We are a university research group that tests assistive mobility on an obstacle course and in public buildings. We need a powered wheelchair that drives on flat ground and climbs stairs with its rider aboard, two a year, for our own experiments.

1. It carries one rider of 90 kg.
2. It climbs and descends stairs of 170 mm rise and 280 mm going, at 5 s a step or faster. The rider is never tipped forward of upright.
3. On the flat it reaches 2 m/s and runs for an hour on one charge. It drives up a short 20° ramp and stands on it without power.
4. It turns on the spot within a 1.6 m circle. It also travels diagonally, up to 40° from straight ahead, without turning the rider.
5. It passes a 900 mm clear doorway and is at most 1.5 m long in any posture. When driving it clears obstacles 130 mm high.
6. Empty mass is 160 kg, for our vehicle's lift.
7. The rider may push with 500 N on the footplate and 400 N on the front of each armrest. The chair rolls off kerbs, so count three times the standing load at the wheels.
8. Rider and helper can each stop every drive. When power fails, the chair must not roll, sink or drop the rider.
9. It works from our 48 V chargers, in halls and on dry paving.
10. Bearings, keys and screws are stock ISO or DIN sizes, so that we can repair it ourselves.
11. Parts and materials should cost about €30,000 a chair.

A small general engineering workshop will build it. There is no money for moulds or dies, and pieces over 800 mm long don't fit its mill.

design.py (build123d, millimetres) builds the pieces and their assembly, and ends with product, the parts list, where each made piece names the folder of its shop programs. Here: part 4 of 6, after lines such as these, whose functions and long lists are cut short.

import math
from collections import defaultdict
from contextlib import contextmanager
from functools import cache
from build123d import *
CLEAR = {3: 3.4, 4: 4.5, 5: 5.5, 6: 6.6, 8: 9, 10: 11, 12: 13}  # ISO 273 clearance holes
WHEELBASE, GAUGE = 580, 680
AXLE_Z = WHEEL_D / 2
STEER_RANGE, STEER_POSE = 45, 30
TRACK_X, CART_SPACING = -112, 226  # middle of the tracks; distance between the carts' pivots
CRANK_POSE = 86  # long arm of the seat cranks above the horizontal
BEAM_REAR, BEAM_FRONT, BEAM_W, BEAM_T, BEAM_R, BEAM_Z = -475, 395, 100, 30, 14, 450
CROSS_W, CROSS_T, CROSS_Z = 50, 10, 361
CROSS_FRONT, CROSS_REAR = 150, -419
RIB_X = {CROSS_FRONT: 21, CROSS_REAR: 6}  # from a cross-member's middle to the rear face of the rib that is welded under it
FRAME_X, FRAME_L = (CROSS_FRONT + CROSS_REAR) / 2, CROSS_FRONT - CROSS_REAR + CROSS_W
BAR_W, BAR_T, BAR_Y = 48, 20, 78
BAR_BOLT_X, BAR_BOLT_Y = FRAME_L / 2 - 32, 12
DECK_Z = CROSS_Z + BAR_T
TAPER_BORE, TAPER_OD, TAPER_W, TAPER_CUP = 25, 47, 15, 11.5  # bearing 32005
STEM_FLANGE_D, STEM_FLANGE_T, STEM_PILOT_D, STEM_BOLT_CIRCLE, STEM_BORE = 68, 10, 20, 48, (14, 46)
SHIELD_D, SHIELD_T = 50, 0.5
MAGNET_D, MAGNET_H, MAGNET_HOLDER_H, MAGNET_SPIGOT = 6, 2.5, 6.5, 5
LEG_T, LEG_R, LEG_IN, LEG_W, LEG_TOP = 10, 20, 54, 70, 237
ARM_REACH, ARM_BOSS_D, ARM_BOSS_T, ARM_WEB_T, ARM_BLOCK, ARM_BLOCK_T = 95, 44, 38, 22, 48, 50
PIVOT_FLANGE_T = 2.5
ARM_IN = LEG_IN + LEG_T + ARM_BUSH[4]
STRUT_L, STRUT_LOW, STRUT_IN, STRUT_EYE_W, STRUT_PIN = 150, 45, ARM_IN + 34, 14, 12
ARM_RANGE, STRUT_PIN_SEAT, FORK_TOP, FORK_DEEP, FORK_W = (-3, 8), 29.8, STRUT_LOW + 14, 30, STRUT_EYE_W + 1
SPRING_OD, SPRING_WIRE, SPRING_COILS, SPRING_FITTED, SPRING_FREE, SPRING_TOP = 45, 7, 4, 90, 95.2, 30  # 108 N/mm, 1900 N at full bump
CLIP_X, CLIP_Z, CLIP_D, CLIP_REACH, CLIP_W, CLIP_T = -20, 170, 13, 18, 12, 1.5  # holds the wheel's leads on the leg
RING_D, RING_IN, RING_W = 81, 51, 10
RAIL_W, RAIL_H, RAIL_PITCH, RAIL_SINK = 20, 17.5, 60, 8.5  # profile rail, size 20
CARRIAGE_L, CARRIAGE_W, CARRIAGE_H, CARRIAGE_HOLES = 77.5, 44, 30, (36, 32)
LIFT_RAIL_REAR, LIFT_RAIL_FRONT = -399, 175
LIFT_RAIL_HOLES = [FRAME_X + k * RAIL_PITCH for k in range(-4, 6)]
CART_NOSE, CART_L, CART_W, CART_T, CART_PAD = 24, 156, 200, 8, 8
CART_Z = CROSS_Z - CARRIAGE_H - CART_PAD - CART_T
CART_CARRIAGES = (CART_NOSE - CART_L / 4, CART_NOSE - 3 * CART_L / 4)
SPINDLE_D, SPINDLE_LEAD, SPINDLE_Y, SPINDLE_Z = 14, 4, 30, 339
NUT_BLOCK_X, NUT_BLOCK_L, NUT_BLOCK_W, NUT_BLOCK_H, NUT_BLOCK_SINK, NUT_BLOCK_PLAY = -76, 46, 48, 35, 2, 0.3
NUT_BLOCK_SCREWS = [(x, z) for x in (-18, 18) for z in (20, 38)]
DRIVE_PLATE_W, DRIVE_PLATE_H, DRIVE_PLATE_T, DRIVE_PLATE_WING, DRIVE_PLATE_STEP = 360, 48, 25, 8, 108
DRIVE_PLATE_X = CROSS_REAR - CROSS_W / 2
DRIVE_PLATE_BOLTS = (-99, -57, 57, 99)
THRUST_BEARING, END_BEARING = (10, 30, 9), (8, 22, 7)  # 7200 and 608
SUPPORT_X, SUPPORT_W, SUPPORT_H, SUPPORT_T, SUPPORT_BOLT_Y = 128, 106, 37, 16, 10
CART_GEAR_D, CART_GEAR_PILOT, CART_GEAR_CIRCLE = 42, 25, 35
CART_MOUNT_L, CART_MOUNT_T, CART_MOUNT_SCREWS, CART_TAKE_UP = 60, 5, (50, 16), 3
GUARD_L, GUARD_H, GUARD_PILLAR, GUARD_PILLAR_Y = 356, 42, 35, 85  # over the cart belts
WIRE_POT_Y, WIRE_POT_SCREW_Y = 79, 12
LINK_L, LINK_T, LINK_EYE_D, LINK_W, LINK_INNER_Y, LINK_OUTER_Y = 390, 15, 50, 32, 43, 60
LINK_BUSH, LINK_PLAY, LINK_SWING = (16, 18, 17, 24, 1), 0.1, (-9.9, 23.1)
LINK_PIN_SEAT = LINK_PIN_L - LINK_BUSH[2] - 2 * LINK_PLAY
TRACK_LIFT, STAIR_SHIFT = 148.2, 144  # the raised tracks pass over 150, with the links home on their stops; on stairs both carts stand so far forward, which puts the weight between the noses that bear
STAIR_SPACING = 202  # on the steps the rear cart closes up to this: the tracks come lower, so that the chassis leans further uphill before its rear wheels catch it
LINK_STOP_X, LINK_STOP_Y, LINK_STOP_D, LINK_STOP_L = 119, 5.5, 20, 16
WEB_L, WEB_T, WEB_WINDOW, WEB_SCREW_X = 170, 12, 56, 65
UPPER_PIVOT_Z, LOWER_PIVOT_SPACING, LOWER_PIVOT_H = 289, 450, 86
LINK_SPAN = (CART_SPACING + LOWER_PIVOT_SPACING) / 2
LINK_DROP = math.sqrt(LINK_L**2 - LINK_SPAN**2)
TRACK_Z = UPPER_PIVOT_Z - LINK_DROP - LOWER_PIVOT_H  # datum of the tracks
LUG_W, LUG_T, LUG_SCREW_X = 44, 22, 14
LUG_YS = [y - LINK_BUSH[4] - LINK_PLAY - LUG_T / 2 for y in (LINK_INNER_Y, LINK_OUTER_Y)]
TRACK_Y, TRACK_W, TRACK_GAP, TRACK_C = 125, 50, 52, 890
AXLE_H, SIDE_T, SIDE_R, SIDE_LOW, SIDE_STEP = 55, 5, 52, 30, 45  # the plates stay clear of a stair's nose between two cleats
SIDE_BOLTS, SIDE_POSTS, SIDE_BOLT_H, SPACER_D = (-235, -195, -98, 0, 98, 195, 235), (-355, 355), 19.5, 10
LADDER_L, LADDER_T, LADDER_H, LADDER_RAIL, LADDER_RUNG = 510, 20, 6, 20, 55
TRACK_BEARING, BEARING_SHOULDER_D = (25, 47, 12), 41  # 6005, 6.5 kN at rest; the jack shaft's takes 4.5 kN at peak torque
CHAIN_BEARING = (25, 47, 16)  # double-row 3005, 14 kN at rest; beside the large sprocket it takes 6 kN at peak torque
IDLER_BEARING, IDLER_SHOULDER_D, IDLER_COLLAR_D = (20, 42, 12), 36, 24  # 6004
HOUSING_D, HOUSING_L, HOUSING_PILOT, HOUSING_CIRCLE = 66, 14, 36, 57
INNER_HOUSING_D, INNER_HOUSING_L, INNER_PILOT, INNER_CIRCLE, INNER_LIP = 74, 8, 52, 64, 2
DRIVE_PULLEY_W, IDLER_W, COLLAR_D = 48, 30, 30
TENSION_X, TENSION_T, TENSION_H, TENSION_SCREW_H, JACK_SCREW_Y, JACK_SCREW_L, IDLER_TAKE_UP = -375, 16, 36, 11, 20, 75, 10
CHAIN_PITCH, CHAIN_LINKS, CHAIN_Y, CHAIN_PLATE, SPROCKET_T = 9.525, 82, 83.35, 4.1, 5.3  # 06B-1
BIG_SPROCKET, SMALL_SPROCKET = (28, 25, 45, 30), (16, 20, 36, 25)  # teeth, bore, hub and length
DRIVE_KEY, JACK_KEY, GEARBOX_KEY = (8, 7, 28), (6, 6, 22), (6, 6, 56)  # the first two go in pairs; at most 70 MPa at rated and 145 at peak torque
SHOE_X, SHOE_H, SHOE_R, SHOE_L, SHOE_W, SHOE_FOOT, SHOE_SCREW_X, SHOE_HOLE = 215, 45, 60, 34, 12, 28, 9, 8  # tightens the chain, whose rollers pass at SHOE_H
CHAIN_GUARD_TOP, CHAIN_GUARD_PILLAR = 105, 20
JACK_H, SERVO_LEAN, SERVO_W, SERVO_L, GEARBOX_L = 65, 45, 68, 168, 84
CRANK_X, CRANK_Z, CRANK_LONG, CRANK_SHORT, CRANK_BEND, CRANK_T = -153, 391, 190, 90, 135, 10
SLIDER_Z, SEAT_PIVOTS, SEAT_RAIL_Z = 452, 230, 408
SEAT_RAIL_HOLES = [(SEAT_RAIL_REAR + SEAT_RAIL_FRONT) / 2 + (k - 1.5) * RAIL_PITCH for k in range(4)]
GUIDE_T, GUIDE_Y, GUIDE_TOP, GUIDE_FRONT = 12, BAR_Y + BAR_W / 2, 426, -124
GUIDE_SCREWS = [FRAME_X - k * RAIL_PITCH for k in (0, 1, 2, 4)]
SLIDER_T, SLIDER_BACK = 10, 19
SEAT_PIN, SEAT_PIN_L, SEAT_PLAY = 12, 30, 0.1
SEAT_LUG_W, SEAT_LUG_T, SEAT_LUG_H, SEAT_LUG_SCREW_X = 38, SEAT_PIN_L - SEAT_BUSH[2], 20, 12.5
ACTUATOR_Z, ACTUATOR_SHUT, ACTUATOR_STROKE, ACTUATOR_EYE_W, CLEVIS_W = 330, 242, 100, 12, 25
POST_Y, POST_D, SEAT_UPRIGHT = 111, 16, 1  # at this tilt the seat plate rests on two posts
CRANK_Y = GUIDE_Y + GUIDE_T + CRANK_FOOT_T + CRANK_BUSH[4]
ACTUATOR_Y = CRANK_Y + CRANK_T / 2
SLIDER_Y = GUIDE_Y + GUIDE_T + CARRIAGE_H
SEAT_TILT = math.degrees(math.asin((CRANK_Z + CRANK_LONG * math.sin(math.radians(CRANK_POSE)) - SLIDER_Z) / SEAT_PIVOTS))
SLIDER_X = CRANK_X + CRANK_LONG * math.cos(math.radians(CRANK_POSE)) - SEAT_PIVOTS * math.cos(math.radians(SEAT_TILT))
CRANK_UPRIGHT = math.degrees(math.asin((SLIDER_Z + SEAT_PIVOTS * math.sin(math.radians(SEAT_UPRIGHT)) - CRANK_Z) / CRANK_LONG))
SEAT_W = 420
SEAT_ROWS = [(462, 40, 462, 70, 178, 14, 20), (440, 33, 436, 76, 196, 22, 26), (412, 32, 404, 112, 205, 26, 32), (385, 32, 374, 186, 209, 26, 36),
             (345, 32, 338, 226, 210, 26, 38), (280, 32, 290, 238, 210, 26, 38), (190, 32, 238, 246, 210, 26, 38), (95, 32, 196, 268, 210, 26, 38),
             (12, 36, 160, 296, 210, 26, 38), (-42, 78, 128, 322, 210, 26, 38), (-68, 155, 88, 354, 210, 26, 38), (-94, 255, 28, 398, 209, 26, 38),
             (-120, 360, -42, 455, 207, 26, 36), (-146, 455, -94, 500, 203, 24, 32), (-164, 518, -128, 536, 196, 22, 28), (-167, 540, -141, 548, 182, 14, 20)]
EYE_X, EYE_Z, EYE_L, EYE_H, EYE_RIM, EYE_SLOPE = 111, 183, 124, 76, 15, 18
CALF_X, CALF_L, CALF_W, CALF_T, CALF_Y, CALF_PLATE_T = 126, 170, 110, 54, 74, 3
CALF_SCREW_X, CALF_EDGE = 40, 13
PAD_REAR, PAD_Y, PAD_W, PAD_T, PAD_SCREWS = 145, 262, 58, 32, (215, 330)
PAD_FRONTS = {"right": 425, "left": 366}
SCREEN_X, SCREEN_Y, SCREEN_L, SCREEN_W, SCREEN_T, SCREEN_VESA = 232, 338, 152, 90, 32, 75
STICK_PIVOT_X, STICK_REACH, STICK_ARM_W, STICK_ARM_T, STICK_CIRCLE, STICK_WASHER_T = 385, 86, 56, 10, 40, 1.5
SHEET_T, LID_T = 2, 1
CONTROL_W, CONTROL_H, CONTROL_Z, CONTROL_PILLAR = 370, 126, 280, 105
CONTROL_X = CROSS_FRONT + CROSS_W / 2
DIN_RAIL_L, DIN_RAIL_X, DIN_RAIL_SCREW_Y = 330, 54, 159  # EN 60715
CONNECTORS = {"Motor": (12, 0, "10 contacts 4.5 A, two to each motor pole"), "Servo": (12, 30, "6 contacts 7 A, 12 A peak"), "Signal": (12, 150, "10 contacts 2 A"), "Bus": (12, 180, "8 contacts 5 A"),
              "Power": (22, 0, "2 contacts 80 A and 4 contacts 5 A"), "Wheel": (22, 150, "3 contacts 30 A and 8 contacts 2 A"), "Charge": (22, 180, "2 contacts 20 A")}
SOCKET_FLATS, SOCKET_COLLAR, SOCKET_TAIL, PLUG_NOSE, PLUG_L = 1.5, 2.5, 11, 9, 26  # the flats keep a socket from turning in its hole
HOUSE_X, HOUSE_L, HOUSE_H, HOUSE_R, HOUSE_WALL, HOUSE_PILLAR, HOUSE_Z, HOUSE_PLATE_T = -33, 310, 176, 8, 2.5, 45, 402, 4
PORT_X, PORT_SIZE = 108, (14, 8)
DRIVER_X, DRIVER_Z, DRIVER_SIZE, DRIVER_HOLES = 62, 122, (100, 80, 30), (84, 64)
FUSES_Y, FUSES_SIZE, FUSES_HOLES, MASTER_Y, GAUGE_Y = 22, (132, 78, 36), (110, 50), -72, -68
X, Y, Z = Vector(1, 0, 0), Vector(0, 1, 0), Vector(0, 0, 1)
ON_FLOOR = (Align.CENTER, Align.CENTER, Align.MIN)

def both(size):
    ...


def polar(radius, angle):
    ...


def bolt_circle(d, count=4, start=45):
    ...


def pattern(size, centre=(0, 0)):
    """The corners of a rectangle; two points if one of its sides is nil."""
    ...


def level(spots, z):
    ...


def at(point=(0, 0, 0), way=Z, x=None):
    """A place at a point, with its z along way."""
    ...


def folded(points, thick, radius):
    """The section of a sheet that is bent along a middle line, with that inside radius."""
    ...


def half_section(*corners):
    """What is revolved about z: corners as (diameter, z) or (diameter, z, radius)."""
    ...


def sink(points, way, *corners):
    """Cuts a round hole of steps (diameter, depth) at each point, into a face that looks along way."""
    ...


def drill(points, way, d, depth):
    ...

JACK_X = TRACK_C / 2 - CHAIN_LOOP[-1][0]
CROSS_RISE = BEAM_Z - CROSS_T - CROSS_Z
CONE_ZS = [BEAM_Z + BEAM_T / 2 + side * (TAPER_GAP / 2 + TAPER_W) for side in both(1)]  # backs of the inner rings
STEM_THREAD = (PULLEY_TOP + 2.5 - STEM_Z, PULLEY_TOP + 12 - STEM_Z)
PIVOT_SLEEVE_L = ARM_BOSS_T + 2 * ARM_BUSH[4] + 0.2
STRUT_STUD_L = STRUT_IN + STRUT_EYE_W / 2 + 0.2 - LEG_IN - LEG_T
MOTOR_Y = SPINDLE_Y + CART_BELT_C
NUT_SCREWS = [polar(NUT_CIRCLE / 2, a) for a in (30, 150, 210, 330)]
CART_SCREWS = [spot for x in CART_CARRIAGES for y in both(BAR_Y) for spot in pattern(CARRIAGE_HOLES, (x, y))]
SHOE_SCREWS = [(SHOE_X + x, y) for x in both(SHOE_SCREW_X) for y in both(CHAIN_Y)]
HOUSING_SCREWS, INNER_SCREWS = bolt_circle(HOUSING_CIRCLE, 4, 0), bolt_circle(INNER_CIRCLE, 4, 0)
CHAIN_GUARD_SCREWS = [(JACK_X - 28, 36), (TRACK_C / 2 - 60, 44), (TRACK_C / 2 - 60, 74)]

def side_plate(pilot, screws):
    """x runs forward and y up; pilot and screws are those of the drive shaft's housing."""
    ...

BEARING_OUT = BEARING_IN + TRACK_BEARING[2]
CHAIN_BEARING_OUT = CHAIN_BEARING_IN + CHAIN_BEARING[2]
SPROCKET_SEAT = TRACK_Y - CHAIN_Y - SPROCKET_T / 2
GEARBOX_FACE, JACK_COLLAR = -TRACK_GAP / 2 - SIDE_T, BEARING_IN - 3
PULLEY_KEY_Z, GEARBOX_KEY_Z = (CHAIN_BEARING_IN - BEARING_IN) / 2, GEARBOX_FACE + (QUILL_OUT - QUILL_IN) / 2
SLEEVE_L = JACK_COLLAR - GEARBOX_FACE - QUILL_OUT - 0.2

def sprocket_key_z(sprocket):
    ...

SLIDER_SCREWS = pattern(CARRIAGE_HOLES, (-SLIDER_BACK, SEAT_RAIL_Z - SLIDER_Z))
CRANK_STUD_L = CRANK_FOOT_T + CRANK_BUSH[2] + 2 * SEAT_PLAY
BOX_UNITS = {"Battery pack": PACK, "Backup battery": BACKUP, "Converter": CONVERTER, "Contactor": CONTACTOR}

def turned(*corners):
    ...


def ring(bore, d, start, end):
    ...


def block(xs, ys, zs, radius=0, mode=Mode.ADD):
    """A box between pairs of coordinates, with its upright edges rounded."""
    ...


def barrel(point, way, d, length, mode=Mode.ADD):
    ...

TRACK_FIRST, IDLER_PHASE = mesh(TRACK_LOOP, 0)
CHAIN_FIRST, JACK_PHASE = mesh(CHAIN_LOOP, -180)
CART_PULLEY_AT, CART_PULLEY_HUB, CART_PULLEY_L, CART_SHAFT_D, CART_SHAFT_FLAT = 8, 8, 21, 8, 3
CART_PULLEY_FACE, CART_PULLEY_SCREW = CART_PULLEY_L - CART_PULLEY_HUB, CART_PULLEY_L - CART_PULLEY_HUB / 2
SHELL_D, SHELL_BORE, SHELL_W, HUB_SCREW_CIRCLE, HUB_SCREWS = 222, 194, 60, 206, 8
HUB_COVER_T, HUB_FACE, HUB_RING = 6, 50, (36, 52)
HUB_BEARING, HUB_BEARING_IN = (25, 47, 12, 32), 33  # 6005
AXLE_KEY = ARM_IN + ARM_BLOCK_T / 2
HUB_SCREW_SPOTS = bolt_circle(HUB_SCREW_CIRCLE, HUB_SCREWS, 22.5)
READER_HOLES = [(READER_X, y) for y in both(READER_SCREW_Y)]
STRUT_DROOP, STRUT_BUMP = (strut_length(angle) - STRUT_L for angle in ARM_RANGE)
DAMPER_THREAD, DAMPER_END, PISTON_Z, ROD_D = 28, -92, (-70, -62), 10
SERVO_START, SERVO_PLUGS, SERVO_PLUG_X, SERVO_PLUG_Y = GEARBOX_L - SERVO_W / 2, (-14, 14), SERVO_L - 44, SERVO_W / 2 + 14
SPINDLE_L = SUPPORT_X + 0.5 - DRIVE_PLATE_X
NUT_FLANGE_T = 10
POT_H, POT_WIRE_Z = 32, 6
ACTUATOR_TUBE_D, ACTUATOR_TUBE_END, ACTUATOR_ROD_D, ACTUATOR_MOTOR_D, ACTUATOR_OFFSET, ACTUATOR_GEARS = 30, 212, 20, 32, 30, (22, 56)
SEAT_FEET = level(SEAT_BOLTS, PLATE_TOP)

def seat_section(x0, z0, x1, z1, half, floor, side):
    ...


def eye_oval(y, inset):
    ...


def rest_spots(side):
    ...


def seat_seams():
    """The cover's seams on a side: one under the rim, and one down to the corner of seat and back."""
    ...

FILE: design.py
@cache
def make_bucket_seat():
    """Upholstered shell with threaded inserts under it and in its sides."""
    with BuildPart() as shell:
        add(Solid.make_loft([seat_section(*row) for row in SEAT_ROWS]))
        for foot in SEAT_FEET:
            barrel(foot, Z, 30, 18)
        drill(SEAT_FEET, -Z, 8, 15)
        extrude(Pos(EYE_X, 0, EYE_Z) * eye_oval(0, EYE_RIM - 3), amount=SEAT_W, both=True, mode=Mode.SUBTRACT)
        for side in both(1):
            extrude(Pos(EYE_X, 0, EYE_Z) * eye_oval(side * (SEAT_W / 2 - 1), 0), amount=5, dir=side * Y, mode=Mode.SUBTRACT)
            extrude(Plane.XZ.offset(-side * (SEAT_W / 2 - 1.5)) * seat_seams(), amount=5, dir=side * Y, mode=Mode.SUBTRACT)
            for spot in rest_spots(side):
                barrel(spot, -side * Y, 24, 20)
            drill(rest_spots(side), side * Y, 8, 14)
    return shell.part


def pad(length, width, thick, corner, edge, holes=(), m=6):
    with BuildPart() as cushion:
        block(both(length / 2), both(width / 2), (0, thick), corner)
        fillet(cushion.edges().group_by(Axis.Z)[-1], edge)
        fillet(cushion.edges().group_by(Axis.Z)[0], min(edge, thick - edge) / 2)
        for hole in holes:
            drill([hole], -Z, m, 13)
    return cushion.part


CUSHION_X, CUSHION_Z, CUSHION_SIZE = 376, 58, (160, 300, 80)
PAD_HOLES = [(x - PAD_REAR, 0, 0) for x in PAD_SCREWS]
CALF_PAD_HOLES = [(x, 0, 0) for x in both(CALF_SCREW_X)]
VESA_HOLES, STICK_HOLES = level(pattern((SCREEN_VESA, SCREEN_VESA)), 0), level(bolt_circle(STICK_CIRCLE), 0)


@cache
def make_thigh_cushion():
    return pad(*CUSHION_SIZE, 52, 46)


@cache
def make_arm_pad(side):
    """Its rear end lies on x = 0."""
    length = PAD_FRONTS[side] - PAD_REAR
    with BuildPart() as cushion:
        add(Pos(length / 2, 0, 0) * pad(length, PAD_W, PAD_T, 22, 15))
        drill(PAD_HOLES, -Z, 6, 13)
        if side == "right":
            drill([(STICK_PIVOT_X - PAD_REAR, 0, 0)], -Z, 12, 6)
    return cushion.part


@cache
def make_calf_pad():
    return pad(CALF_L, CALF_W, CALF_T, 28, 20, CALF_PAD_HOLES)


@cache
def make_touchscreen():
    with BuildPart() as screen:
        add(pad(SCREEN_L, SCREEN_W, SCREEN_T, 6, 3, VESA_HOLES, 4))
        block(both(SCREEN_L / 2 - 10), both(SCREEN_W / 2 - 10), (SCREEN_T - 1, SCREEN_T), mode=Mode.SUBTRACT)
    return screen.part


STICK_BASE_D, STICK_BASE_H, STICK_H = 62, 38, 98


@cache
def make_joystick_base():
    with BuildPart() as base:
        revolve(half_section((0, 0), (STICK_BASE_D, 0), (STICK_BASE_D, STICK_BASE_H, 5), (0, STICK_BASE_H)), Axis.Z)
        drill(STICK_HOLES, -Z, 4, 9)
    return base.part


@cache
def make_joystick_handle():
    """With its gaiter and the dead man's button on top."""
    foot = STICK_BASE_H
    return turned((0, foot), (48, foot), (44, foot + 9, 3), (30, foot + 11, 2), (26, foot + 19, 4), (36, STICK_H - 20, 30), (34, STICK_H - 3, 7), (12, STICK_H - 3), (12, STICK_H), (0, STICK_H))


@cache
def make_panel_body(d, collar, high):
    """The collar of a button, switch or socket, with its thread behind the panel."""
    return turned((0, -13), (d, -13), (d, 0), (collar, 0), (collar, high - 1), (collar - 2, high), (0, high))


STEM = ((0, -12), (14, -12), (14, -9), (10, -9), (10, 11))  # captive in the operator's body


@cache
def make_operator_body():
    with BuildPart() as body:
        add(make_panel_body(22, 29.5, 11))
        drill([(0, 0, 11)], Z, 10, 24)
        drill([(0, 0, -13)], -Z, 14, 4)
    return body.part


@cache
def make_stop_head():
    return turned(*STEM, (22, 11), (22, 17), (40, 18), (40, 28, 5), (0, 30))


@cache
def make_contact_block(deep):
    """Screws on to a 22 mm body from behind the panel; the terminals are under its shroud."""
    with BuildPart() as contacts:
        block(both(20), both(20), (-deep, 0), 5)
        drill([(0, 0, 0)], Z, 22, 14)
    return contacts.part


@cache
def make_master_knob():
    with BuildPart() as knob:
        add(turned(*STEM, (26, 11), (26, 16), (0, 16)))
        block(both(5), both(21), (16, 30), 4)
    return knob.part


@cache
def make_push_switch():
    with BuildPart() as switch:
        barrel((0, 0, 0), -Z, 16, 13)
        block(both(10), both(12), (0, 6), 1.5)
        block(both(7.5), both(9.5), (6, 11), 1.5)
    return switch.part


def connector_key(kind, start, end, play, mode):
    d, angle, _ = CONNECTORS[kind]
    with Locations(Rot(0, 0, angle) * Pos(d / 2 - 2, 0, start)):
        Box(1.2 + play, 1.2 + play, end - start, align=ON_FLOOR, mode=mode)


@cache
def make_socket(kind):
    """The plug's latches catch in the groove of its bore."""
    d, top = CONNECTORS[kind][0], SOCKET_COLLAR
    with BuildPart() as socket:
        barrel((0, 0, 0), -Z, d, SOCKET_TAIL)
        block(both(d), both((d - SOCKET_FLATS) / 2), (-SOCKET_TAIL, 0), mode=Mode.INTERSECT)
        barrel((0, 0, 0), Z, d + 3, top)
        sink([(0, 0, top)], Z, (d - 3, 0), (d - 4, 0.5), (d - 4, PLUG_NOSE - 2), (d - 3.2, PLUG_NOSE - 2), (d - 3.2, PLUG_NOSE + 0.2))
        connector_key(kind, top - 3, top, 0.2, Mode.SUBTRACT)
    return socket.part


@cache
def make_plug(kind):
    """A pull on its sleeve draws the latches in."""
    d = CONNECTORS[kind][0]
    nose = d - 4.05
    with BuildPart() as plug:
        revolve(half_section((nose - 1, -1), (nose - 1, -PLUG_NOSE), (nose, -PLUG_NOSE), (nose + 0.7, 1.9 - PLUG_NOSE), (nose, 1.9 - PLUG_NOSE), (nose, 0), (d, 0), (d, 12), (d - 1, 13),
                             (d - 1, PLUG_L - 7), (0.75 * d, PLUG_L), (0, PLUG_L), (0, -1)), Axis.Z)
        with PolarLocations(nose / 2, 4, 45 + CONNECTORS[kind][1]):  # slits between the latches
            Box(3, 0.45 * nose, PLUG_NOSE, align=(Align.CENTER, Align.CENTER, Align.MAX), mode=Mode.SUBTRACT)
        connector_key(kind, -2.5, 0, 0, Mode.ADD)
    return plug.part


@cache
def make_ring_nut(d):
    """Slotted for a tubular key, which goes between its neighbours."""
    with BuildPart() as nut:
        add(ring(d, d + 4, 0, 3))
        with Locations(*[(x, 0, 3) for x in both(d / 2 + 1)]):
            Box(3, 2, 2, mode=Mode.SUBTRACT)
    return nut.part


@cache
def make_service_port():
    length, width = PORT_SIZE
    with BuildPart() as port:
        block(both(length / 2), both(width / 2), (-9, 0))
        block(both(length / 2 + 2), both(width / 2 + 2), (0, 1.5), 1.5)
        block(both(4.2), both(1.3), (-5, 1.5), 1.2, Mode.SUBTRACT)  # USB-C
    return port.part


# ================================================================ electrical units
def unit_holes(unit):
    return level(pattern(unit[2]), 0)


@cache
def make_box_unit(name):
    (length, width, high), holes = BOX_UNITS[name][1], unit_holes(BOX_UNITS[name])
    with BuildPart() as unit:
        block(both(length / 2), both(width / 2), (0, high), 4)
        drill(holes, -Z, 5, 10)
    return unit.part


FUSE_UNIT_HOLES, GAUGE_HOLES = level(pattern(FUSES_HOLES), 0), level(pattern((38, 0)), 0)


@cache
def make_fuse_unit():
    """Finned case; its studs reach through the wall under a shroud."""
    length, width, high = FUSES_SIZE
    with BuildPart() as fuses:
        block(both(length / 2), both(width / 2), (0, high), 4)
        for k in range(-4, 5):
            block((12 * k - 2, 12 * k + 2), (-8, width / 2), (high - 5, high), mode=Mode.SUBTRACT)
        barrel((0, 0, 0), -Z, 36, 10)
        drill(FUSE_UNIT_HOLES, -Z, 4, 9)
    return fuses.part


@cache
def make_charge_gauge():
    with BuildPart() as gauge:
        block(both(23), both(6.5), (0, 8), 2)
        block(both(15), both(2.5), (7.5, 8), mode=Mode.SUBTRACT)
        drill(GAUGE_HOLES, -Z, 3, 6)
    return gauge.part


DRIVER_FOOT = 4


@cache
def make_wheel_controller():
    length, width, high = DRIVER_SIZE
    with BuildPart() as controller:
        block(both(length / 2), both(width / 2), (0, DRIVER_FOOT), 3)
        block(both(length / 2 - 14), both(width / 2), (0, high), 3)
        drill(level(pattern(DRIVER_HOLES), DRIVER_FOOT), Z, CLEAR[4], DRIVER_FOOT)
    return controller.part


DIN_RAIL = [(-17.5, 7), (-13, 7), (-13, 0.5), (13, 0.5), (13, 7), (17.5, 7)]  # EN 60715, 35 x 7.5


@cache
def make_din_rail():
    with BuildPart() as rail:
        extrude(Plane.YZ * folded(DIN_RAIL, 1, 0.5), amount=DIN_RAIL_L / 2, both=True)
        drill([(x, 0, 1) for x in both(DIN_RAIL_SCREW_Y)], Z, CLEAR[4], 1)
    return rail.part


@cache
def make_rail_module(wide, deep=68):
    """Clips on the rail, which runs along x."""
    with BuildPart() as module:
        block((0.05, wide - 0.05), both(50), (4, 7.5 + deep))
        block((0, wide), both(17.5), (6.5, 7.5), mode=Mode.SUBTRACT)
        block((0, wide), both(16.9), (4, 6.5), mode=Mode.SUBTRACT)
        for side in both(1):  # its clips are thin springy walls
            block((0, wide), sorted((side * 19, side * 22)), (4, 20), mode=Mode.SUBTRACT)
        block((2, wide - 2), (-44, 28), (deep + 5, deep + 7.5), mode=Mode.SUBTRACT)
    return module.part


# ================================================================ assembly: every call places copies and notes a step of the order
# Every screw in a tapped hole goes in with medium thread locker, and bushes are faced to their end play when they are fitted
places, bodies, order = defaultdict(list), defaultdict(list), [[]]
joins, joints, stops, loops, couples, drives, springs = [], [], [], [], [], [], []
SIDES = {"right": -1, "left": 1}
ENDS = {"front": 1, "rear": -1}


def plain(vector):
    return [round(v, 4) + 0 for v in vector]


def step(copies, way=None, travel=0):
    order[-1].append({"put": list(copies)} | ({"from": plain(way), "travel": travel} if way else {}))
    return copies


@contextmanager
def aside(group, way, travel):
    """What is put inside this block is built on the bench, and then fitted as one."""
    order.append([])
    yield
    steps = order.pop()
    order[-1].append({"group": group, "steps": steps})
    step(["@" + group], way, travel)


class Body:
    """A rigid body, with a frame in which its pieces are placed."""

    def __init__(self, name, frame=Location()):
        self.name, self.frame = name, frame

    def __mul__(self, place):
        return Body(self.name, self.frame * place)

    def named(self, name):
        return Body(name, self.frame)

    def point(self, *point):
        return plain((self.frame * Pos(*point)).position)

    def way(self, way):
        return (self.frame * Pos(way)).position - self.frame.position

    def add(self, piece, *spots):
        copies = []
        for spot in spots or [Location()]:
            places[piece].append(self.frame * spot)
            copies.append(f"{piece}-{len(places[piece])}")
        bodies[self.name] += copies
        return copies

    def put(self, piece, *spots, way=None, travel=0):
        return step(self.add(piece, *spots), way and self.way(way), travel)

    def fit(self, piece, points, way, travel=None):
        """Screws, nuts and washers, on a face that looks along way; a screw comes in by its length."""
        return self.put(piece, *[at(point, way) for point in points], way=way, travel=travel or int(piece.split("x")[-1]) + 2)

    def wind(self, piece, spot):
        copies = self.put(piece, spot)
        order[-1][-1]["in_place"] = "wound"
        return copies[0]

    def joint(self, name, kind, moves, point, axis, limits=None, **more):
        joints.append({"name": name, "type": kind, "on": self.name, "moves": moves.name, "at": self.point(*point), "axis": plain(self.way(axis))} | ({"range": [round(limit, 2) for limit in limits]} if limits else {}) | more)

    def pin(self, other, point, axis):
        loops.append({"between": [self.name, other.name], "at": self.point(*point), "axis": plain(self.way(axis))})


def join(kind, firsts, seconds):
    joins.extend([first, seconds[k % len(seconds)], kind] for k, first in enumerate(firsts))


def circlip(body, bore, housing, spots, way):
    join("snap", body.put(f"Circlip {bore}", *spots, way=way, travel=20), housing)


def bearing(size, inner, outer, spot, way, travel):
    """Both rings of a ball bearing, on their bodies."""
    rings = inner.add(f"Bearing {size} inner ring", spot) + outer.add(f"Bearing {size} outer ring", spot)
    step(rings, outer.way(way), travel)
    return rings[:1], rings[1:]


frame = Body("frame")
bodies["frame"] = []
seat_frame = Body("seat", Pos(SLIDER_X, 0, SLIDER_Z) * Rot(0, -SEAT_TILT, 0))
tracks = Body("track frame", Pos(TRACK_X, 0, TRACK_Z))
CARTS = {end: Body(f"{end} cart", Pos(TRACK_X + sign * CART_SPACING / 2, 0, CART_Z)) for end, sign in ENDS.items()}
# the carts share their rails, and their pivots stay 158 to 324 apart, so the rear one reaches its front end only behind the other; each range is given for one place of the other cart
CART_RANGES = {"front": (-15, STAIR_SHIFT), "rear": (-34, STAIR_SHIFT + CART_SPACING - STAIR_SPACING)}
CART_AFTER = {"front": {"rear cart": 52}, "rear": {"front cart": 57}}
NUTS = {end: CARTS[end] * at((NUT_BLOCK_X, sign * SPINDLE_Y, SPINDLE_Z - CART_Z), -X, -Y) for end, sign in ENDS.items()}
CORNERS = {(end, side): Body(f"{end} {side} leg", Pos(sx * WHEELBASE / 2, sy * GAUGE / 2, AXLE_Z) * Rot(0, 0, 90 * (1 - sx) - sx * sy * STEER_POSE)) for end, sx in ENDS.items() for side, sy in SIDES.items()}
REAR_PLATE = at((DRIVE_PLATE_X, 0, SPINDLE_Z), X)
HOUSES = {side: frame * at((HOUSE_X, sy * (GAUGE / 2 - BEAM_W / 2 - HOUSE_PLATE_T), HOUSE_Z), sy * Y, -sy * X) for side, sy in SIDES.items()}
battery_box, control_box = frame * Pos(FRAME_X, 0, DECK_Z), frame * Pos(CONTROL_X, 0, CONTROL_Z)


def weld_cross_member(end, x):
    """MAG fillets of 3, in stitches of 30 on alternate sides and closed round the rib's posts and ends; they are ground flush where the controller box lies.

    The bar is clamped in a jig for it, and then straightened, drilled and coated.
    """
    bar = frame.put(f"{end} cross-member", Pos(x, 0, CROSS_Z))
    join("weld", frame.put(f"{end} rib", at((x + RIB_X[x], 0, CROSS_Z), X), way=-Z, travel=CROSS_RISE + 10), bar)


def lap_screws(x):
    frame.fit("Countersunk screw M8x18", [(FRAME_X + x, y + dy, DECK_Z) for y in both(BAR_Y) for dy in both(BAR_BOLT_Y)], Z)


def build_centre_frame():
    top = CROSS_Z + CROSS_T
    weld_cross_member("Rear", CROSS_REAR)
    plate = frame.put("Drive plate", REAR_PLATE, way=-Z, travel=20)
    frame.fit("Countersunk screw M6x20", [(DRIVE_PLATE_X + DRIVE_PLATE_T / 2, y, top) for y in DRIVE_PLATE_BOLTS], Z)
    frame.put("Lap shim", *[Pos(CROSS_REAR, y, top) * Rot(0, 0, 180) for y in both(BAR_Y)], way=Z, travel=10)
    frame.put("Centre bar", *[Pos(FRAME_X, sy * BAR_Y, CROSS_Z) * Rot(0, 0, 90 * (1 - sy)) for sy in both(1)], way=Z, travel=30)
    lap_screws(-BAR_BOLT_X)
    frame.put("Lift rail", *[at((0, y, CROSS_Z), -Z) for y in both(BAR_Y)], way=-Z, travel=60)
    heads = CROSS_Z - RAIL_H + RAIL_SINK
    frame.fit("Cap screw M5x20", [(x, y, heads) for x in LIFT_RAIL_HOLES[:-1] for y in both(BAR_Y)], -Z, 32)
    build_carts()
    with aside("front cross-member", X, CROSS_W + 10):  # its rib shuts the carts in
        weld_cross_member("Front", CROSS_FRONT)
    frame.fit("Cap screw M5x16", [(LIFT_RAIL_HOLES[-1], y, heads) for y in both(BAR_Y)], -Z, 28)
    frame.put("Lap shim", *[Pos(CROSS_FRONT, y, top) for y in both(BAR_Y)], way=X, travel=CROSS_W + 10)
    lap_screws(BAR_BOLT_X)
    return plate


def build_carts():
    for end, lug_y in zip(("rear", "front"), LUG_YS):
        cart, top = CARTS[end], CART_T + CART_PAD
        with aside(cart.name, X, LIFT_RAIL_FRONT - cart.point(0, 0, 0)[0] + CART_L):
            cart.put("Cart plate")
            cart.put("Carriage", *[at((x, y, top + CARRIAGE_H), -Z) for x in CART_CARRIAGES for y in both(BAR_Y)], way=Z, travel=10)
            cart.fit("Cap screw M5x16", level(CART_SCREWS, 5.5), -Z, 24)
            cart.put("Cart lug", *[at((0, sy * lug_y, UPPER_PIVOT_Z - CART_Z), sy * Y, sy * X) for sy in both(1)], way=-Z, travel=10)
            cart.fit("Countersunk screw M6x20", [(x, y, CART_T) for x in both(LUG_SCREW_X) for y in both(lug_y)], Z)
            anchor = (CART_NOSE - CART_L / 2, ENDS[end] * WIRE_POT_Y)
            cart.fit("Wire eye", level([anchor], 0), -Z, 5)
            cart.fit("Cap screw M4x16", level([anchor], -9), -Z)
            NUTS[end].put("Nut housing", way=Y, travel=10)
            cart.fit("Countersunk screw M6x20", [(NUT_BLOCK_X - back, ENDS[end] * SPINDLE_Y + y, 0) for y, back in NUT_BLOCK_SCREWS], -Z)
        frame.joint(cart.name, "slide", cart, cart.point(0, 0, 0), X, CART_RANGES[end], after=CART_AFTER[end])

def build_cart_drives(plate):
    rear = frame * REAR_PLATE
    for end, sy in ENDS.items():
        cart, spindle = CARTS[end], rear.named(f"{end} ball screw") * Pos(sy * SPINDLE_Y, 0, 0)
        seats = spindle.named("frame")
        for z, way in ((DRIVE_PLATE_T - THRUST_BEARING[2], Z), (THRUST_BEARING[2], -Z)):
            circlip(seats, THRUST_BEARING[1], plate, [at((0, 0, z), -way)], way)
        front_rings = bearing("7200", spindle, seats, Pos(0, 0, DRIVE_PLATE_T - THRUST_BEARING[2]), Z, 15)
        rear_rings = bearing("7200", spindle, seats, Location(), -Z, 15)
        join("press", front_rings[1] + rear_rings[1], plate)
        with aside(spindle.name, X, FRAME_L + 40):
            screw, ball_nut = step(spindle.add("Ball screw") + NUTS[end].add("Ball nut"))
            inner, _ = bearing("608", spindle, seats, Pos(0, 0, SPINDLE_L), Z, 12)
        join("press", inner, [screw])
        NUTS[end].fit("Cap screw M4x20", level(NUT_SCREWS, -NUT_FLANGE_T), -Z)
        spindle.fit("Spindle nut", [(0, 0, 0)], -Z, 35)
        motor, clamps = rear * at((sy * MOTOR_Y, 0, DRIVE_PLATE_WING + CART_MOUNT_T), -Z), CART_MOUNT_T + DRIVE_PLATE_WING
        shaft = motor.named(f"{end} cart motor")
        with aside(shaft.name, X, 75):
            unit = step(motor.add("Cart gearmotor", Rot(0, 0, 90 * (1 - sy))) + shaft.add("Cart gearmotor shaft"))
            motor.put("Cart motor mount", way=Z, travel=45)
            motor.fit("Countersunk screw M4x12", level(bolt_circle(CART_GEAR_CIRCLE), CART_MOUNT_T), Z)
        pulleys = []
        for piece, hub in (("Spindle pulley", spindle * at((0, 0, -CART_PULLEY_AT), -Z)), ("Cart motor pulley", shaft * Pos(0, 0, clamps + CART_PULLEY_AT))):
            pulleys += hub.put(piece, way=Z, travel=25)
            hub.fit("Set screw M4x6", [(0, CART_SHAFT_FLAT + 6, CART_PULLEY_SCREW)], Y)
        belt = rear.wind("Cart belt", at((sy * SPINDLE_Y, 0, -CART_PULLEY_AT - CART_PULLEY_FACE / 2), Z, sy * X))
        motor.fit("Washer M4", level(pattern(CART_MOUNT_SCREWS), clamps), Z, 30)
        motor.fit("Cap screw M4x16", level(pattern(CART_MOUNT_SCREWS), clamps + 0.8), Z, 45)
        seats.joint(spindle.name, "hinge", spindle, (0, 0, 0), Z)
        motor.joint(shaft.name, "hinge", shaft, (0, 0, 0), -Z)
        couples.append({"follows": spindle.name, "drive": cart.name, "ratio": -360 / SPINDLE_LEAD, "between": [screw, ball_nut], "unit": True})
        couples.append({"follows": shaft.name, "drive": spindle.name, "between": pulleys[::-1], "belt": belt})
        drives.append({"joint": cart.name, "by": unit, "rated": 4000, "peak": 6000, "speed": 18, "brake": True})
        pot = frame * at((DRIVE_PLATE_X + DRIVE_PLATE_T / 2, sy * WIRE_POT_Y, CROSS_Z - DRIVE_PLATE_H), -Z)
        pot.put("Draw-wire potentiometer", way=-X, travel=40)
        pot.fit("Cap screw M4x40", [(0, y, POT_H) for y in both(WIRE_POT_SCREW_Y)], Z)
    guard = rear * Pos(0, 0, -GUARD_PILLAR - LID_T)
    rear.fit("Male pillar M4x35", [(x, 0, 0) for x in both(GUARD_PILLAR_Y)], -Z, 10)
    guard.put("Belt guard", Pos(0, -GUARD_H / 2, 0), way=-Z, travel=40)
    guard.fit("Button screw M4x8", [(x, 0, 0) for x in both(GUARD_PILLAR_Y)], -Z)
    frame.put("Spindle support", at((SUPPORT_X, 0, SPINDLE_Z), X), way=X, travel=60)
    frame.fit("Countersunk screw M6x20", [(SUPPORT_X + SUPPORT_T / 2, y, CROSS_Z + CROSS_T) for y in both(SUPPORT_BOLT_Y)], Z)


def in_side_view(x, y, h, way, angle=0):
    """A place on the chair's side, with its x turned up from forward by angle."""
    forward, up = polar(1, angle)
    return at((x, y, h), way, (forward, 0, up))


def build_links():
    """The crossed links, pinned to the track frame; returns where their upper pins go."""
    pins, rise = [], math.degrees(math.asin(LINK_DROP / LINK_L))
    for (cart_end, sign), link_y, lug_y in zip(reversed(ENDS.items()), (LINK_INNER_Y, LINK_OUTER_Y), LUG_YS):
        cart, inner, low = CARTS[cart_end], link_y == LINK_INNER_Y, -sign * LOWER_PIVOT_SPACING / 2
        tracks.put("Track lug", *[at((low, sy * lug_y, LOWER_PIVOT_H), sy * Y, -sy * X) for sy in both(1)], way=Z, travel=10)
        tracks.fit("Cap screw M8x30", [(low + x, y, LADDER_H + 8.5) for x in both(LUG_SCREW_X) for y in both(lug_y)], -Z, 42)
        middle, angle = (low + sign * LINK_SPAN / 2, LOWER_PIVOT_H + LINK_DROP / 2), 90 - sign * (90 - rise)
        for side, sy in SIDES.items():
            link = tracks.named("inner link" if inner else f"{side} outer link") * in_side_view(middle[0], sy * link_y, middle[1], sy * Y, angle + 90 * (1 + sy * sign))
            face, stop = (Z, (-sy * sign * LINK_STOP_X, LINK_STOP_Y, LINK_T)) if inner else (-Z, (-sy * sign * LINK_STOP_X, LINK_STOP_Y, 0))
            with aside(f"{side} {cart_end} link bar", sy * Y, 60):
                bar = link.put("Link bar")
                join("press", link.fit("Link bush", [(x, 0, 0) for x in both(LINK_L / 2)], -Z, 20), bar)
                link.fit("Link stop", [stop], face, 10)
                link.fit("Cap screw M10x30", [Vector(stop) + face * LINK_STOP_L], face)
            tracks.fit("Link pin", [(low, sy * (link_y - LINK_BUSH[4] - LINK_PLAY - LINK_PIN_SEAT), LOWER_PIVOT_H)], sy * Y, 40)
            if inner and side == "right":
                (link * Pos(0, 0, -LINK_INNER_Y) * Rot(90, 0, 0)).put("Link web", way=Z, travel=40)
            if inner:
                link.fit("Cap screw M6x20", [(x, 0, LINK_T - 6.5) for x in both(WEB_SCREW_X)], Z, 28)
            pins.append((cart, sy, link_y))
            if inner and side == "left":
                continue
            pivot = (0, 0 if inner else sy * (link_y + LINK_T / 2), UPPER_PIVOT_Z - CART_Z)
            cart.joint(link.name, "hinge", link, pivot, Y, both(30) if inner else LINK_SWING)  # between the link stops the tracks follow the ground
            if link.name == "right outer link":
                tracks.named(link.name).joint("track pitch", "hinge", tracks, (low, pivot[1], LOWER_PIVOT_H), Y, both(30))
            else:
                tracks.named(link.name).pin(tracks, (low, pivot[1], LOWER_PIVOT_H), Y)
    return pins


SERVOS = {side: tracks * in_side_view(JACK_X, sy * (TRACK_Y + TRACK_GAP / 2 + SIDE_T + SERVO_W / 2), JACK_H, Y, 180 - SERVO_LEAN) * Pos(SERVO_START, 0, 0) for side, sy in SIDES.items()}


def build_track(side, sy):
    """Built on its outer side plate. In each shaft's own frame z runs inboard from the middle of the track."""
    middle, out, half = sy * TRACK_Y, sy * Y, TRACK_GAP / 2
    drive = tracks.named(f"{side} track") * in_side_view(TRACK_C / 2, middle, AXLE_H, -out)
    jack = tracks.named(f"{side} jack shaft") * in_side_view(JACK_X, middle, JACK_H, -out, JACK_PHASE + 180)
    idler = tracks.named(f"{side} idler") * in_side_view(-TRACK_C / 2, middle, AXLE_H, -out, IDLER_PHASE + 180)
    unit = tracks * Pos(0, middle, 0)

    def housing(shaft, x, h, face, piece="Bearing housing", size="6005", screw="M5x16", screws=HOUSING_SCREWS, floor=HOUSING_L - TRACK_BEARING[2]):
        """A bearing in its housing, on the plate that lies toward face."""
        seat_at = unit * in_side_view(x, face * half, h, -face * Y)
        holder = seat_at.put(piece, way=Z, travel=14)
        seat_at.fit(f"Button screw {screw}", level(screws, -SIDE_T), -Z)
        inner, outer = bearing(size, seat_at.named(shaft.name), seat_at, Pos(0, 0, floor), Z, 20)
        join("press", outer, holder)
        return inner

    def side_plate(piece, face):
        unit.put(piece, at((0, face * (half + SIDE_T / 2), 0), -Y))

    def plate_screws(face):
        skin = face * (half + SIDE_T)
        unit.fit("Button screw M5x16", [(TENSION_X, skin, AXLE_H + h) for h in both(TENSION_SCREW_H)] + [(x, skin, SIDE_BOLT_H) for x in SIDE_POSTS], face * Y)
        unit.fit("Washer M8", [(-TRACK_C / 2, skin, AXLE_H)], face * Y, 5)
        unit.fit("Button screw M8x20", [(-TRACK_C / 2, skin + face * 1.6, AXLE_H)], face * Y)

    def keys(shaft, size, z, *angles):
        for angle in angles:
            (shaft * Rot(0, 0, angle)).put("Key {}x{}x{}".format(*size), Pos(0, 0, z), way=X, travel=6)

    with aside(f"{side} track", out, 120):
        side_plate("Outer track plate", sy)
        outer_ring = housing(drive, TRACK_C / 2, AXLE_H, sy)
        shaft = drive.put("Drive shaft", way=-Z, travel=105)
        keys(drive, DRIVE_KEY, PULLEY_KEY_Z, 0, 180)
        pulley = drive.put("Drive pulley", way=Z, travel=100)
        output = (jack * Pos(0, 0, GEARBOX_FACE)).add("Angle gearbox shaft")
        gearbox, motor = unit * in_side_view(JACK_X, sy * (half + SIDE_T), JACK_H, -out, 180 - SERVO_LEAN), SERVOS[side].add("Servo motor")
        step(gearbox.add("Angle gearbox") + output + motor, out, 35)
        gearbox.fit("Button screw M5x16", level(bolt_circle(HOUSING_CIRCLE), SIDE_T), Z)
        with aside(f"{side} jack shaft", -out, 75):
            jack_shaft = jack.put("Jack shaft")
            jack.put("Jack sleeve", Pos(0, 0, JACK_COLLAR - SLEEVE_L), way=-Z, travel=105)
            keys(jack, GEARBOX_KEY, GEARBOX_KEY_Z, 0)
        with aside(f"{side} idler", -out, 10):
            wheel, axle_frame = idler.put("Idler pulley"), idler.named(tracks.name)
            near = bearing("6004", axle_frame, idler, Pos(0, 0, -IDLER_W / 2), -Z, 16)
            axle = axle_frame.put("Idler axle", way=Z, travel=45)
            far = bearing("6004", axle_frame, idler, Pos(0, 0, IDLER_W / 2 - IDLER_BEARING[2]), Z, 28)
            for way in (Z, -Z):
                axle_frame.fit("Idler spacer", [way * IDLER_W / 2], way, 14)
        join("press", near[1] + far[1], wheel)
        join("press", near[0] + far[0], axle)
        bar = unit * at((TENSION_X, 0, AXLE_H), X)
        bar.put("Tension bar", way=-sy * X, travel=10)
        bar.fit("Jack screw", [(x, 0, (IDLER_COLLAR_D - TRACK_C) / 2 + JACK_SCREW_L - TENSION_X) for x in both(JACK_SCREW_Y)], Z, JACK_SCREW_L + 2)
        with aside(f"{side} slide strip", -out, 10):
            unit.put("Slide strip", at((0, 0, 0), -Y))
            unit.put("Track spacer", *[at((x, -half, SIDE_BOLT_H), Y) for x in SIDE_BOLTS], way=Y, travel=55)
            unit.put("Track post", *[at((x, -half, SIDE_BOLT_H), Y) for x in SIDE_POSTS], way=Y, travel=55)
        plate_screws(sy)
        belt = unit.wind("Track", in_side_view(TRACK_C / 2, 0, AXLE_H, -Y, 180))
        with aside(f"{side} inner plate", -out, 60):
            side_plate("Inner track plate", -sy)
            inner_ring = housing(drive, TRACK_C / 2, AXLE_H, -sy, "Inner housing", "3005", "M5x12", INNER_SCREWS, INNER_HOUSING_L - CHAIN_BEARING[2])
            jack_ring = housing(jack, JACK_X, JACK_H, -sy)
        join("press", outer_ring + inner_ring, shaft)
        join("press", jack_ring, jack_shaft)
        plate_screws(-sy)
        sprockets = []
        for turning, piece, size, spacer, start, key, m, washer in ((jack, "Small sprocket", SMALL_SPROCKET, "Jack spacer", BEARING_OUT, JACK_KEY, 8, 2),
                                                                    (drive, "Large sprocket", BIG_SPROCKET, "Drive spacer", CHAIN_BEARING_OUT, DRIVE_KEY, 10, 2.5)):
            turning.put(spacer, Pos(0, 0, start), way=Z, travel=45)
            keys(turning, key, sprocket_key_z(size), 0, 180)
            sprockets += turning.put(piece, Pos(0, 0, SPROCKET_SEAT), way=Z, travel=35)
            turning.fit(f"Large washer M{m}", [(0, 0, SPROCKET_SEAT + size[3])], Z, 5)
            turning.fit(f"Button screw M{m}x{2 * m}", [(0, 0, SPROCKET_SEAT + size[3] + washer)], Z)
        chain = tracks.wind("Chain", in_side_view(TRACK_C / 2, sy * CHAIN_Y, AXLE_H, -Y, 180))
        tracks.put("Chain shoe", at((SHOE_X, sy * CHAIN_Y, SHOE_FOOT), -Y), way=-Z, travel=30)
        guard = half + SIDE_T + CHAIN_GUARD_PILLAR
        unit.fit(f"Male pillar M4x{CHAIN_GUARD_PILLAR}", [(x, -sy * (half + SIDE_T), h) for x, h in CHAIN_GUARD_SCREWS], -out, 30)
        unit.put(f"{side.title()} chain guard", at((0, -sy * guard, 0), -Y), way=-out, travel=45)
        unit.fit("Button screw M4x8", [(x, -sy * (guard + LID_T), h) for x, h in CHAIN_GUARD_SCREWS], -out)
    unit.fit("Cap screw M6x75", [(x, sy * (half + SIDE_T), SIDE_BOLT_H) for x in SIDE_BOLTS], out)
    tracks.fit("Set screw M6x30", [(x, y, SHOE_FOOT + SHOE_HOLE + 0.3 - 30) for x, y in SHOE_SCREWS if y * sy > 0], -Z)
    for turning in (drive, jack, idler):
        turning.named(tracks.name).joint(turning.name, "hinge", turning, (0, 0, 0), -sy * Z)
    couples.append({"follows": jack.name, "drive": drive.name, "between": sprockets, "belt": chain})
    couples.append({"follows": idler.name, "drive": drive.name, "between": wheel + pulley, "belt": belt})
    drives.append({"joint": drive.name, "by": motor + output, "rated": 71, "peak": 150, "speed": 112, "brake": True})


def build_tracks():
    with aside("tracks", -Z, 120):
        tracks.put("Track frame", Pos(0, 0, LADDER_H))
        pins = build_links()
        for side, sy in SIDES.items():
            build_track(side, sy)
    for cart, sy, link_y in pins:
        cart.fit("Link pin", [(0, sy * (link_y - LINK_BUSH[4] - LINK_PLAY - LINK_PIN_SEAT), UPPER_PIVOT_Z - CART_Z)], sy * Y, 40)


def rod_eye(crank):
    """From the actuator's rear eye, with the crank's long arm at that angle."""
    x, z = polar(CRANK_SHORT, crank - CRANK_BEND)
    return Vector(CRANK_X + x - CROSS_FRONT, 0, CRANK_Z + z - ACTUATOR_Z)


ROD_EYE = rod_eye(CRANK_POSE)
ROD_OUT, SEAT_STROKE = ROD_EYE.length - ACTUATOR_SHUT, round(rod_eye(CRANK_UPRIGHT).length - ROD_EYE.length, 2)
ACTUATORS = {side: Body(f"{side} actuator", at((CROSS_FRONT, sy * ACTUATOR_Y, ACTUATOR_Z), ROD_EYE, ROD_EYE.cross(Y))) for side, sy in SIDES.items()}
CRANKS = {side: Body(f"{side} crank", in_side_view(CRANK_X, sy * (CRANK_Y + CRANK_T / 2), CRANK_Z, -Y, CRANK_POSE)) for side, sy in SIDES.items()}
SLIDERS = {side: Body(f"{side} slider", at((SLIDER_X, sy * (SLIDER_Y + SLIDER_T / 2), SLIDER_Z), -Y)) for side, sy in SIDES.items()}


def pivot_pin(body, piece, middle, head, length, nut_path=None):
    """A shoulder screw with its head toward head; washer and nut pull up on its shoulder, and nothing is clamped between. With a path, they are slid in from the side first."""
    end = Vector(middle) - head * (length / 2 + SEAT_PLAY)
    if nut_path:
        for small, gap in (("Washer M10", 0), ("Lock nut M10", 2)):
            order[-1].append({"put": body.add(small, at(end - head * gap, -head)), "path": nut_path})
    body.fit(piece, [end], head, length + 18)
    if not nut_path:
        body.fit("Washer M10", [end], -head, 16.5)
        body.fit("Lock nut M10", [end - head * 2], -head, 14.2)


def build_seat_linkage(side, sy):
    out, face, crank, slider, case = sy * Y, sy * (GUIDE_Y + GUIDE_T), CRANKS[side], SLIDERS[side], ACTUATORS[side]
    with aside(f"{side} guide plate", out, 20):
        frame.put(f"{side.title()} guide plate", at((CRANK_X, sy * (GUIDE_Y + GUIDE_T / 2), CRANK_Z), -Y))
        frame.fit("Crank stud", [(CRANK_X, face, CRANK_Z)], out, 10)
    frame.fit("Countersunk screw M6x25", [(x, face, CROSS_Z + BAR_T / 2) for x in GUIDE_SCREWS], out)
    frame.put("Seat rail", at((0, face, SEAT_RAIL_Z), out), way=out, travel=20)
    frame.fit("Cap screw M5x20", [(x, face + sy * (RAIL_H - RAIL_SINK), SEAT_RAIL_Z) for x in SEAT_RAIL_HOLES], out, 32)
    with aside(slider.name, -X, 150):
        plate = slider.put("Slider plate")
        join("press", slider.fit("Seat bush", [(0, 0, sy * SLIDER_T / 2)], sy * Z, 15), plate)
        slider.put("Carriage", at((-SLIDER_BACK, SEAT_RAIL_Z - SLIDER_Z, sy * (SLIDER_T / 2 + CARRIAGE_H)), -sy * Z), way=sy * Z, travel=10)
        slider.fit("Button screw M5x16", level(SLIDER_SCREWS, -sy * SLIDER_T / 2), -sy * Z)
    frame.fit("Seat post", [(CROSS_FRONT, sy * POST_Y, CROSS_Z + CROSS_T)], Z, 10)
    frame.fit("Countersunk screw M6x20", [(CROSS_FRONT, sy * POST_Y, CROSS_Z)], -Z)
    rod, short, anchor = case.named(f"{side} actuator rod"), polar(CRANK_SHORT, -CRANK_BEND), (CROSS_FRONT, sy * ACTUATOR_Y, ACTUATOR_Z)
    with aside(crank.name, out, 40):
        plate = crank.put("Bell crank")
        join("press", crank.fit("Crank bush", [(0, 0, sy * CRANK_T / 2)], sy * Z, 15), plate)
        join("press", crank.fit("Seat bush", level([(CRANK_LONG, 0), short], -sy * CRANK_T / 2), -sy * Z, 15), plate)
        unit = step(case.add("Actuator case") + rod.add("Actuator rod", Pos(0, 0, ROD_OUT)), X, 45)
        pivot_pin(rod, "Actuator pin", (0, 0, ROD_EYE.length), -Y * rod.way(Y).dot(out), CLEVIS_W)
        frame.put("Actuator lug", at(anchor, Y), way=X, travel=45)
        pivot_pin(frame, "Actuator pin", anchor, -out, CLEVIS_W)
    frame.fit("Countersunk screw M8x20", [(CROSS_FRONT + x, sy * ACTUATOR_Y, CROSS_Z + CROSS_T) for x in both(SEAT_LUG_SCREW_X)], Z)
    frame.fit("Countersunk screw M8x40", [(CRANK_X, sy * GUIDE_Y, CRANK_Z)], -out)
    frame.fit("Large washer M8", [(CRANK_X, face + sy * CRANK_STUD_L, CRANK_Z)], out, 16)
    frame.fit("Lock nut M8", [(CRANK_X, face + sy * (CRANK_STUD_L + 2), CRANK_Z)], out, 14)
    frame.joint(slider.name, "slide", slider, slider.point(0, 0, 0), X, (-5, 128))
    frame.joint(crank.name, "hinge", crank, crank.point(0, 0, 0), Y, (-3, 68))
    frame.joint(case.name, "hinge", case, case.point(0, 0, 0), Y, (-6, 6))
    case.joint(f"{side} seat stroke", "slide", rod, (0, 0, ACTUATOR_TUBE_END), Z, (-ROD_OUT, SEAT_STROKE))
    rod.pin(crank, (0, 0, ROD_EYE.length), Y)
    drives.append({"joint": f"{side} seat stroke", "by": unit, "rated": 2500, "peak": 3000, "speed": 5, "brake": True})


def build_wheel(arm, wheel):
    """The hub motor as it is sold, with its brake and tyre; both frames have z inboard."""
    bearings = [Pos(0, 0, z) for z in (HUB_BEARING_IN, -HUB_BEARING_IN - HUB_BEARING[2])]
    parts = {piece: arm.add(piece) for piece in ("Hub axle", "Hub stator", "Hub winding", "Hall board", "Hub brake", "Hub brake armature")}
    parts |= {piece: wheel.add(piece) for piece in ("Hub rim", "Hub back iron", "Hub magnets", "Hub brake disc", "Hub inner cover", "Tyre")}
    parts |= {piece: wheel.add(piece, Rot(180, 0, 0)) for piece in ("Hub outer cover", "Hub centre ring", "Hub release")}
    screws = wheel.add("Hub cover screw", *[at(point, way * Z) for way in both(1) for point in level(HUB_SCREW_SPOTS, way * (SHELL_W / 2 + HUB_COVER_T))])
    step(sum(parts.values(), screws + arm.add("Hub bearing inner ring", *bearings) + wheel.add("Hub bearing outer ring", *bearings)))
    join("glue", wheel.put("Encoder ring", Pos(0, 0, RING_IN), way=Z, travel=90), parts["Hub inner cover"])
    arm.put("Key 6x6x32", Pos(0, 0, AXLE_KEY), way=X, travel=6)
    return parts["Hub stator"] + parts["Hub rim"]


def build_leg(end, side):
    """A leg with its shaft, swing arm, strut and wheel; returns the shaft."""
    leg_body, hand, name = CORNERS[end, side], -ENDS[end] * SIDES[side], f"{end} {side}"
    inboard, kind = hand * Y, "A" if hand > 0 else "B"
    arm, wheel = (leg_body.named(f"{name} {part}") * at((0, 0, 0), inboard) for part in ("arm", "wheel"))
    strut = leg_body.named(f"{name} strut") * Pos(0, hand * STRUT_IN, STRUT_LOW + STRUT_L)
    rod, face = strut.named(f"{name} strut rod"), hand * (LEG_IN + LEG_T)
    leg_body.put(f"Leg {kind}")
    shaft = leg_body.put("Steering shaft", Pos(0, 0, LEG_TOP), way=Z, travel=12)
    leg_body.fit("Countersunk screw M8x20", level(bolt_circle(STEM_BOLT_CIRCLE), LEG_TOP - LEG_T), -Z)
    holder = leg_body.put("Magnet holder", Pos(0, 0, LEG_TOP + STEM_THREAD[1]), way=Z, travel=8)
    join("glue", holder, shaft)
    join("glue", leg_body.put("Magnet 6x2.5", Pos(0, 0, LEG_TOP + STEM_THREAD[1] + MAGNET_HOLDER_H - MAGNET_H), way=Z, travel=5), holder)
    leg_body.put("Strut stud", at((0, face, STRUT_LOW + STRUT_L), inboard), way=inboard, travel=8)
    leg_body.fit("Countersunk screw M10x20", [(0, hand * LEG_IN, STRUT_LOW + STRUT_L)], -inboard)
    leg_body.put("Cable clip", at((CLIP_X, face, CLIP_Z), inboard, -X), way=inboard, travel=8)
    leg_body.fit("Button screw M4x12", [(CLIP_X, face + hand * 2 * CLIP_T, CLIP_Z)], inboard)
    leg_body.put("Bearing shield", Pos(0, 0, CONE_ZS[0] - SHIELD_T - AXLE_Z), way=Z, travel=80)
    join("press", leg_body.put("Taper bearing cone", at((0, 0, CONE_ZS[0] + TAPER_W - AXLE_Z), -Z), way=Z, travel=75), shaft)
    with aside(strut.name, leg_body.way(inboard), 30):
        damper = step(strut.add("Damper body") + rod.add("Damper rod") + rod.add("Bump rubber"))[:2]
        spring = strut.named("frame").put("Strut spring", Pos(0, 0, -SPRING_TOP - SPRING_FITTED), way=Z, travel=135)  # it rides on the strut
        strut.put("Spring collar", Pos(0, 0, -SPRING_TOP), way=Z, travel=50)
        with aside(arm.name, -Z, 40):
            casting = arm.put(f"Swing arm {kind}", Pos(0, 0, ARM_IN))
            for z, way in ((ARM_IN, -Z), (ARM_IN + ARM_BOSS_T, Z)):
                join("press", arm.fit("Arm bush", [(ARM_REACH, 0, z)], way, 18), casting)
            reader = arm * at((0, 0, ARM_IN), -Z)
            reader.put("Encoder reader", way=Z, travel=15)
            reader.fit("Cap screw M3x12", level(READER_HOLES, 4), Z)
        arm.fit("Strut pin", [(0, -hand * STRUT_LOW, ARM_IN + ARM_BLOCK_T - STRUT_PIN_SEAT)], Z, 50)
    leg_body.put("Pivot sleeve", at((ARM_REACH, face, 0), inboard), way=inboard, travel=45)
    leg_body.fit("Cap screw M12x60", [(ARM_REACH, face + hand * (PIVOT_SLEEVE_L + PIVOT_FLANGE_T), 0)], inboard)
    leg_body.fit("Thin nut M12", [(ARM_REACH, hand * LEG_IN, 0)], -inboard, 8)
    leg_body.fit("Large washer M8", [(0, face + hand * STRUT_STUD_L, STRUT_LOW + STRUT_L)], inboard, 5)
    leg_body.fit("Button screw M8x16", [(0, face + hand * (STRUT_STUD_L + 2), STRUT_LOW + STRUT_L)], inboard)
    with aside(wheel.name, leg_body.way(-inboard), 90):
        motor = build_wheel(arm, wheel)
    arm.fit("Washer M16", [(0, 0, ARM_IN + ARM_BLOCK_T)], Z, 22)
    arm.fit("Bearing nut", [(0, 0, ARM_IN + ARM_BLOCK_T + 3)], Z, 18)
    frame.joint(f"{name} steering", "hinge", leg_body, leg_body.point(0, 0, 0), Z, [limit - hand * STEER_POSE for limit in both(STEER_RANGE)])
    leg_body.joint(arm.name, "hinge", arm, (ARM_REACH, hand * (ARM_IN + ARM_BOSS_T / 2), 0), Y, ARM_RANGE)
    strut.named(leg_body.name).joint(strut.name, "hinge", strut, (0, 0, 0), Y, (-8, 8))
    strut.joint(rod.name, "slide", rod, (0, 0, DAMPER_END), Z, (-STRUT_DROOP, -STRUT_BUMP))
    rod.pin(arm, (0, 0, -STRUT_L), Y)
    stops.extend({"joint": arm.name, "at": limit, "between": damper} for limit in ARM_RANGE)
    springs.append({"copy": spring[0], "from": [strut.name, strut.point(0, 0, -SPRING_TOP)], "to": [rod.name, rod.point(0, 0, -SPRING_TOP - SPRING_FITTED)]})
    arm.joint(wheel.name, "hinge", wheel, (0, 0, 0), -SIDES[side] * Z)
    drives.append({"joint": wheel.name, "by": motor, "rated": 40, "peak": 60, "speed": 716, "brake": True})
    return shaft


def belt_frame(end, side):
    """On the beam's top at a steering axis, with x toward the gearmotor."""
    return frame * Pos(ENDS[end] * WHEELBASE / 2, SIDES[side] * GAUGE / 2, BEAM_Z + BEAM_T) * Rot(0, 0, 90 * (1 + ENDS[end]))
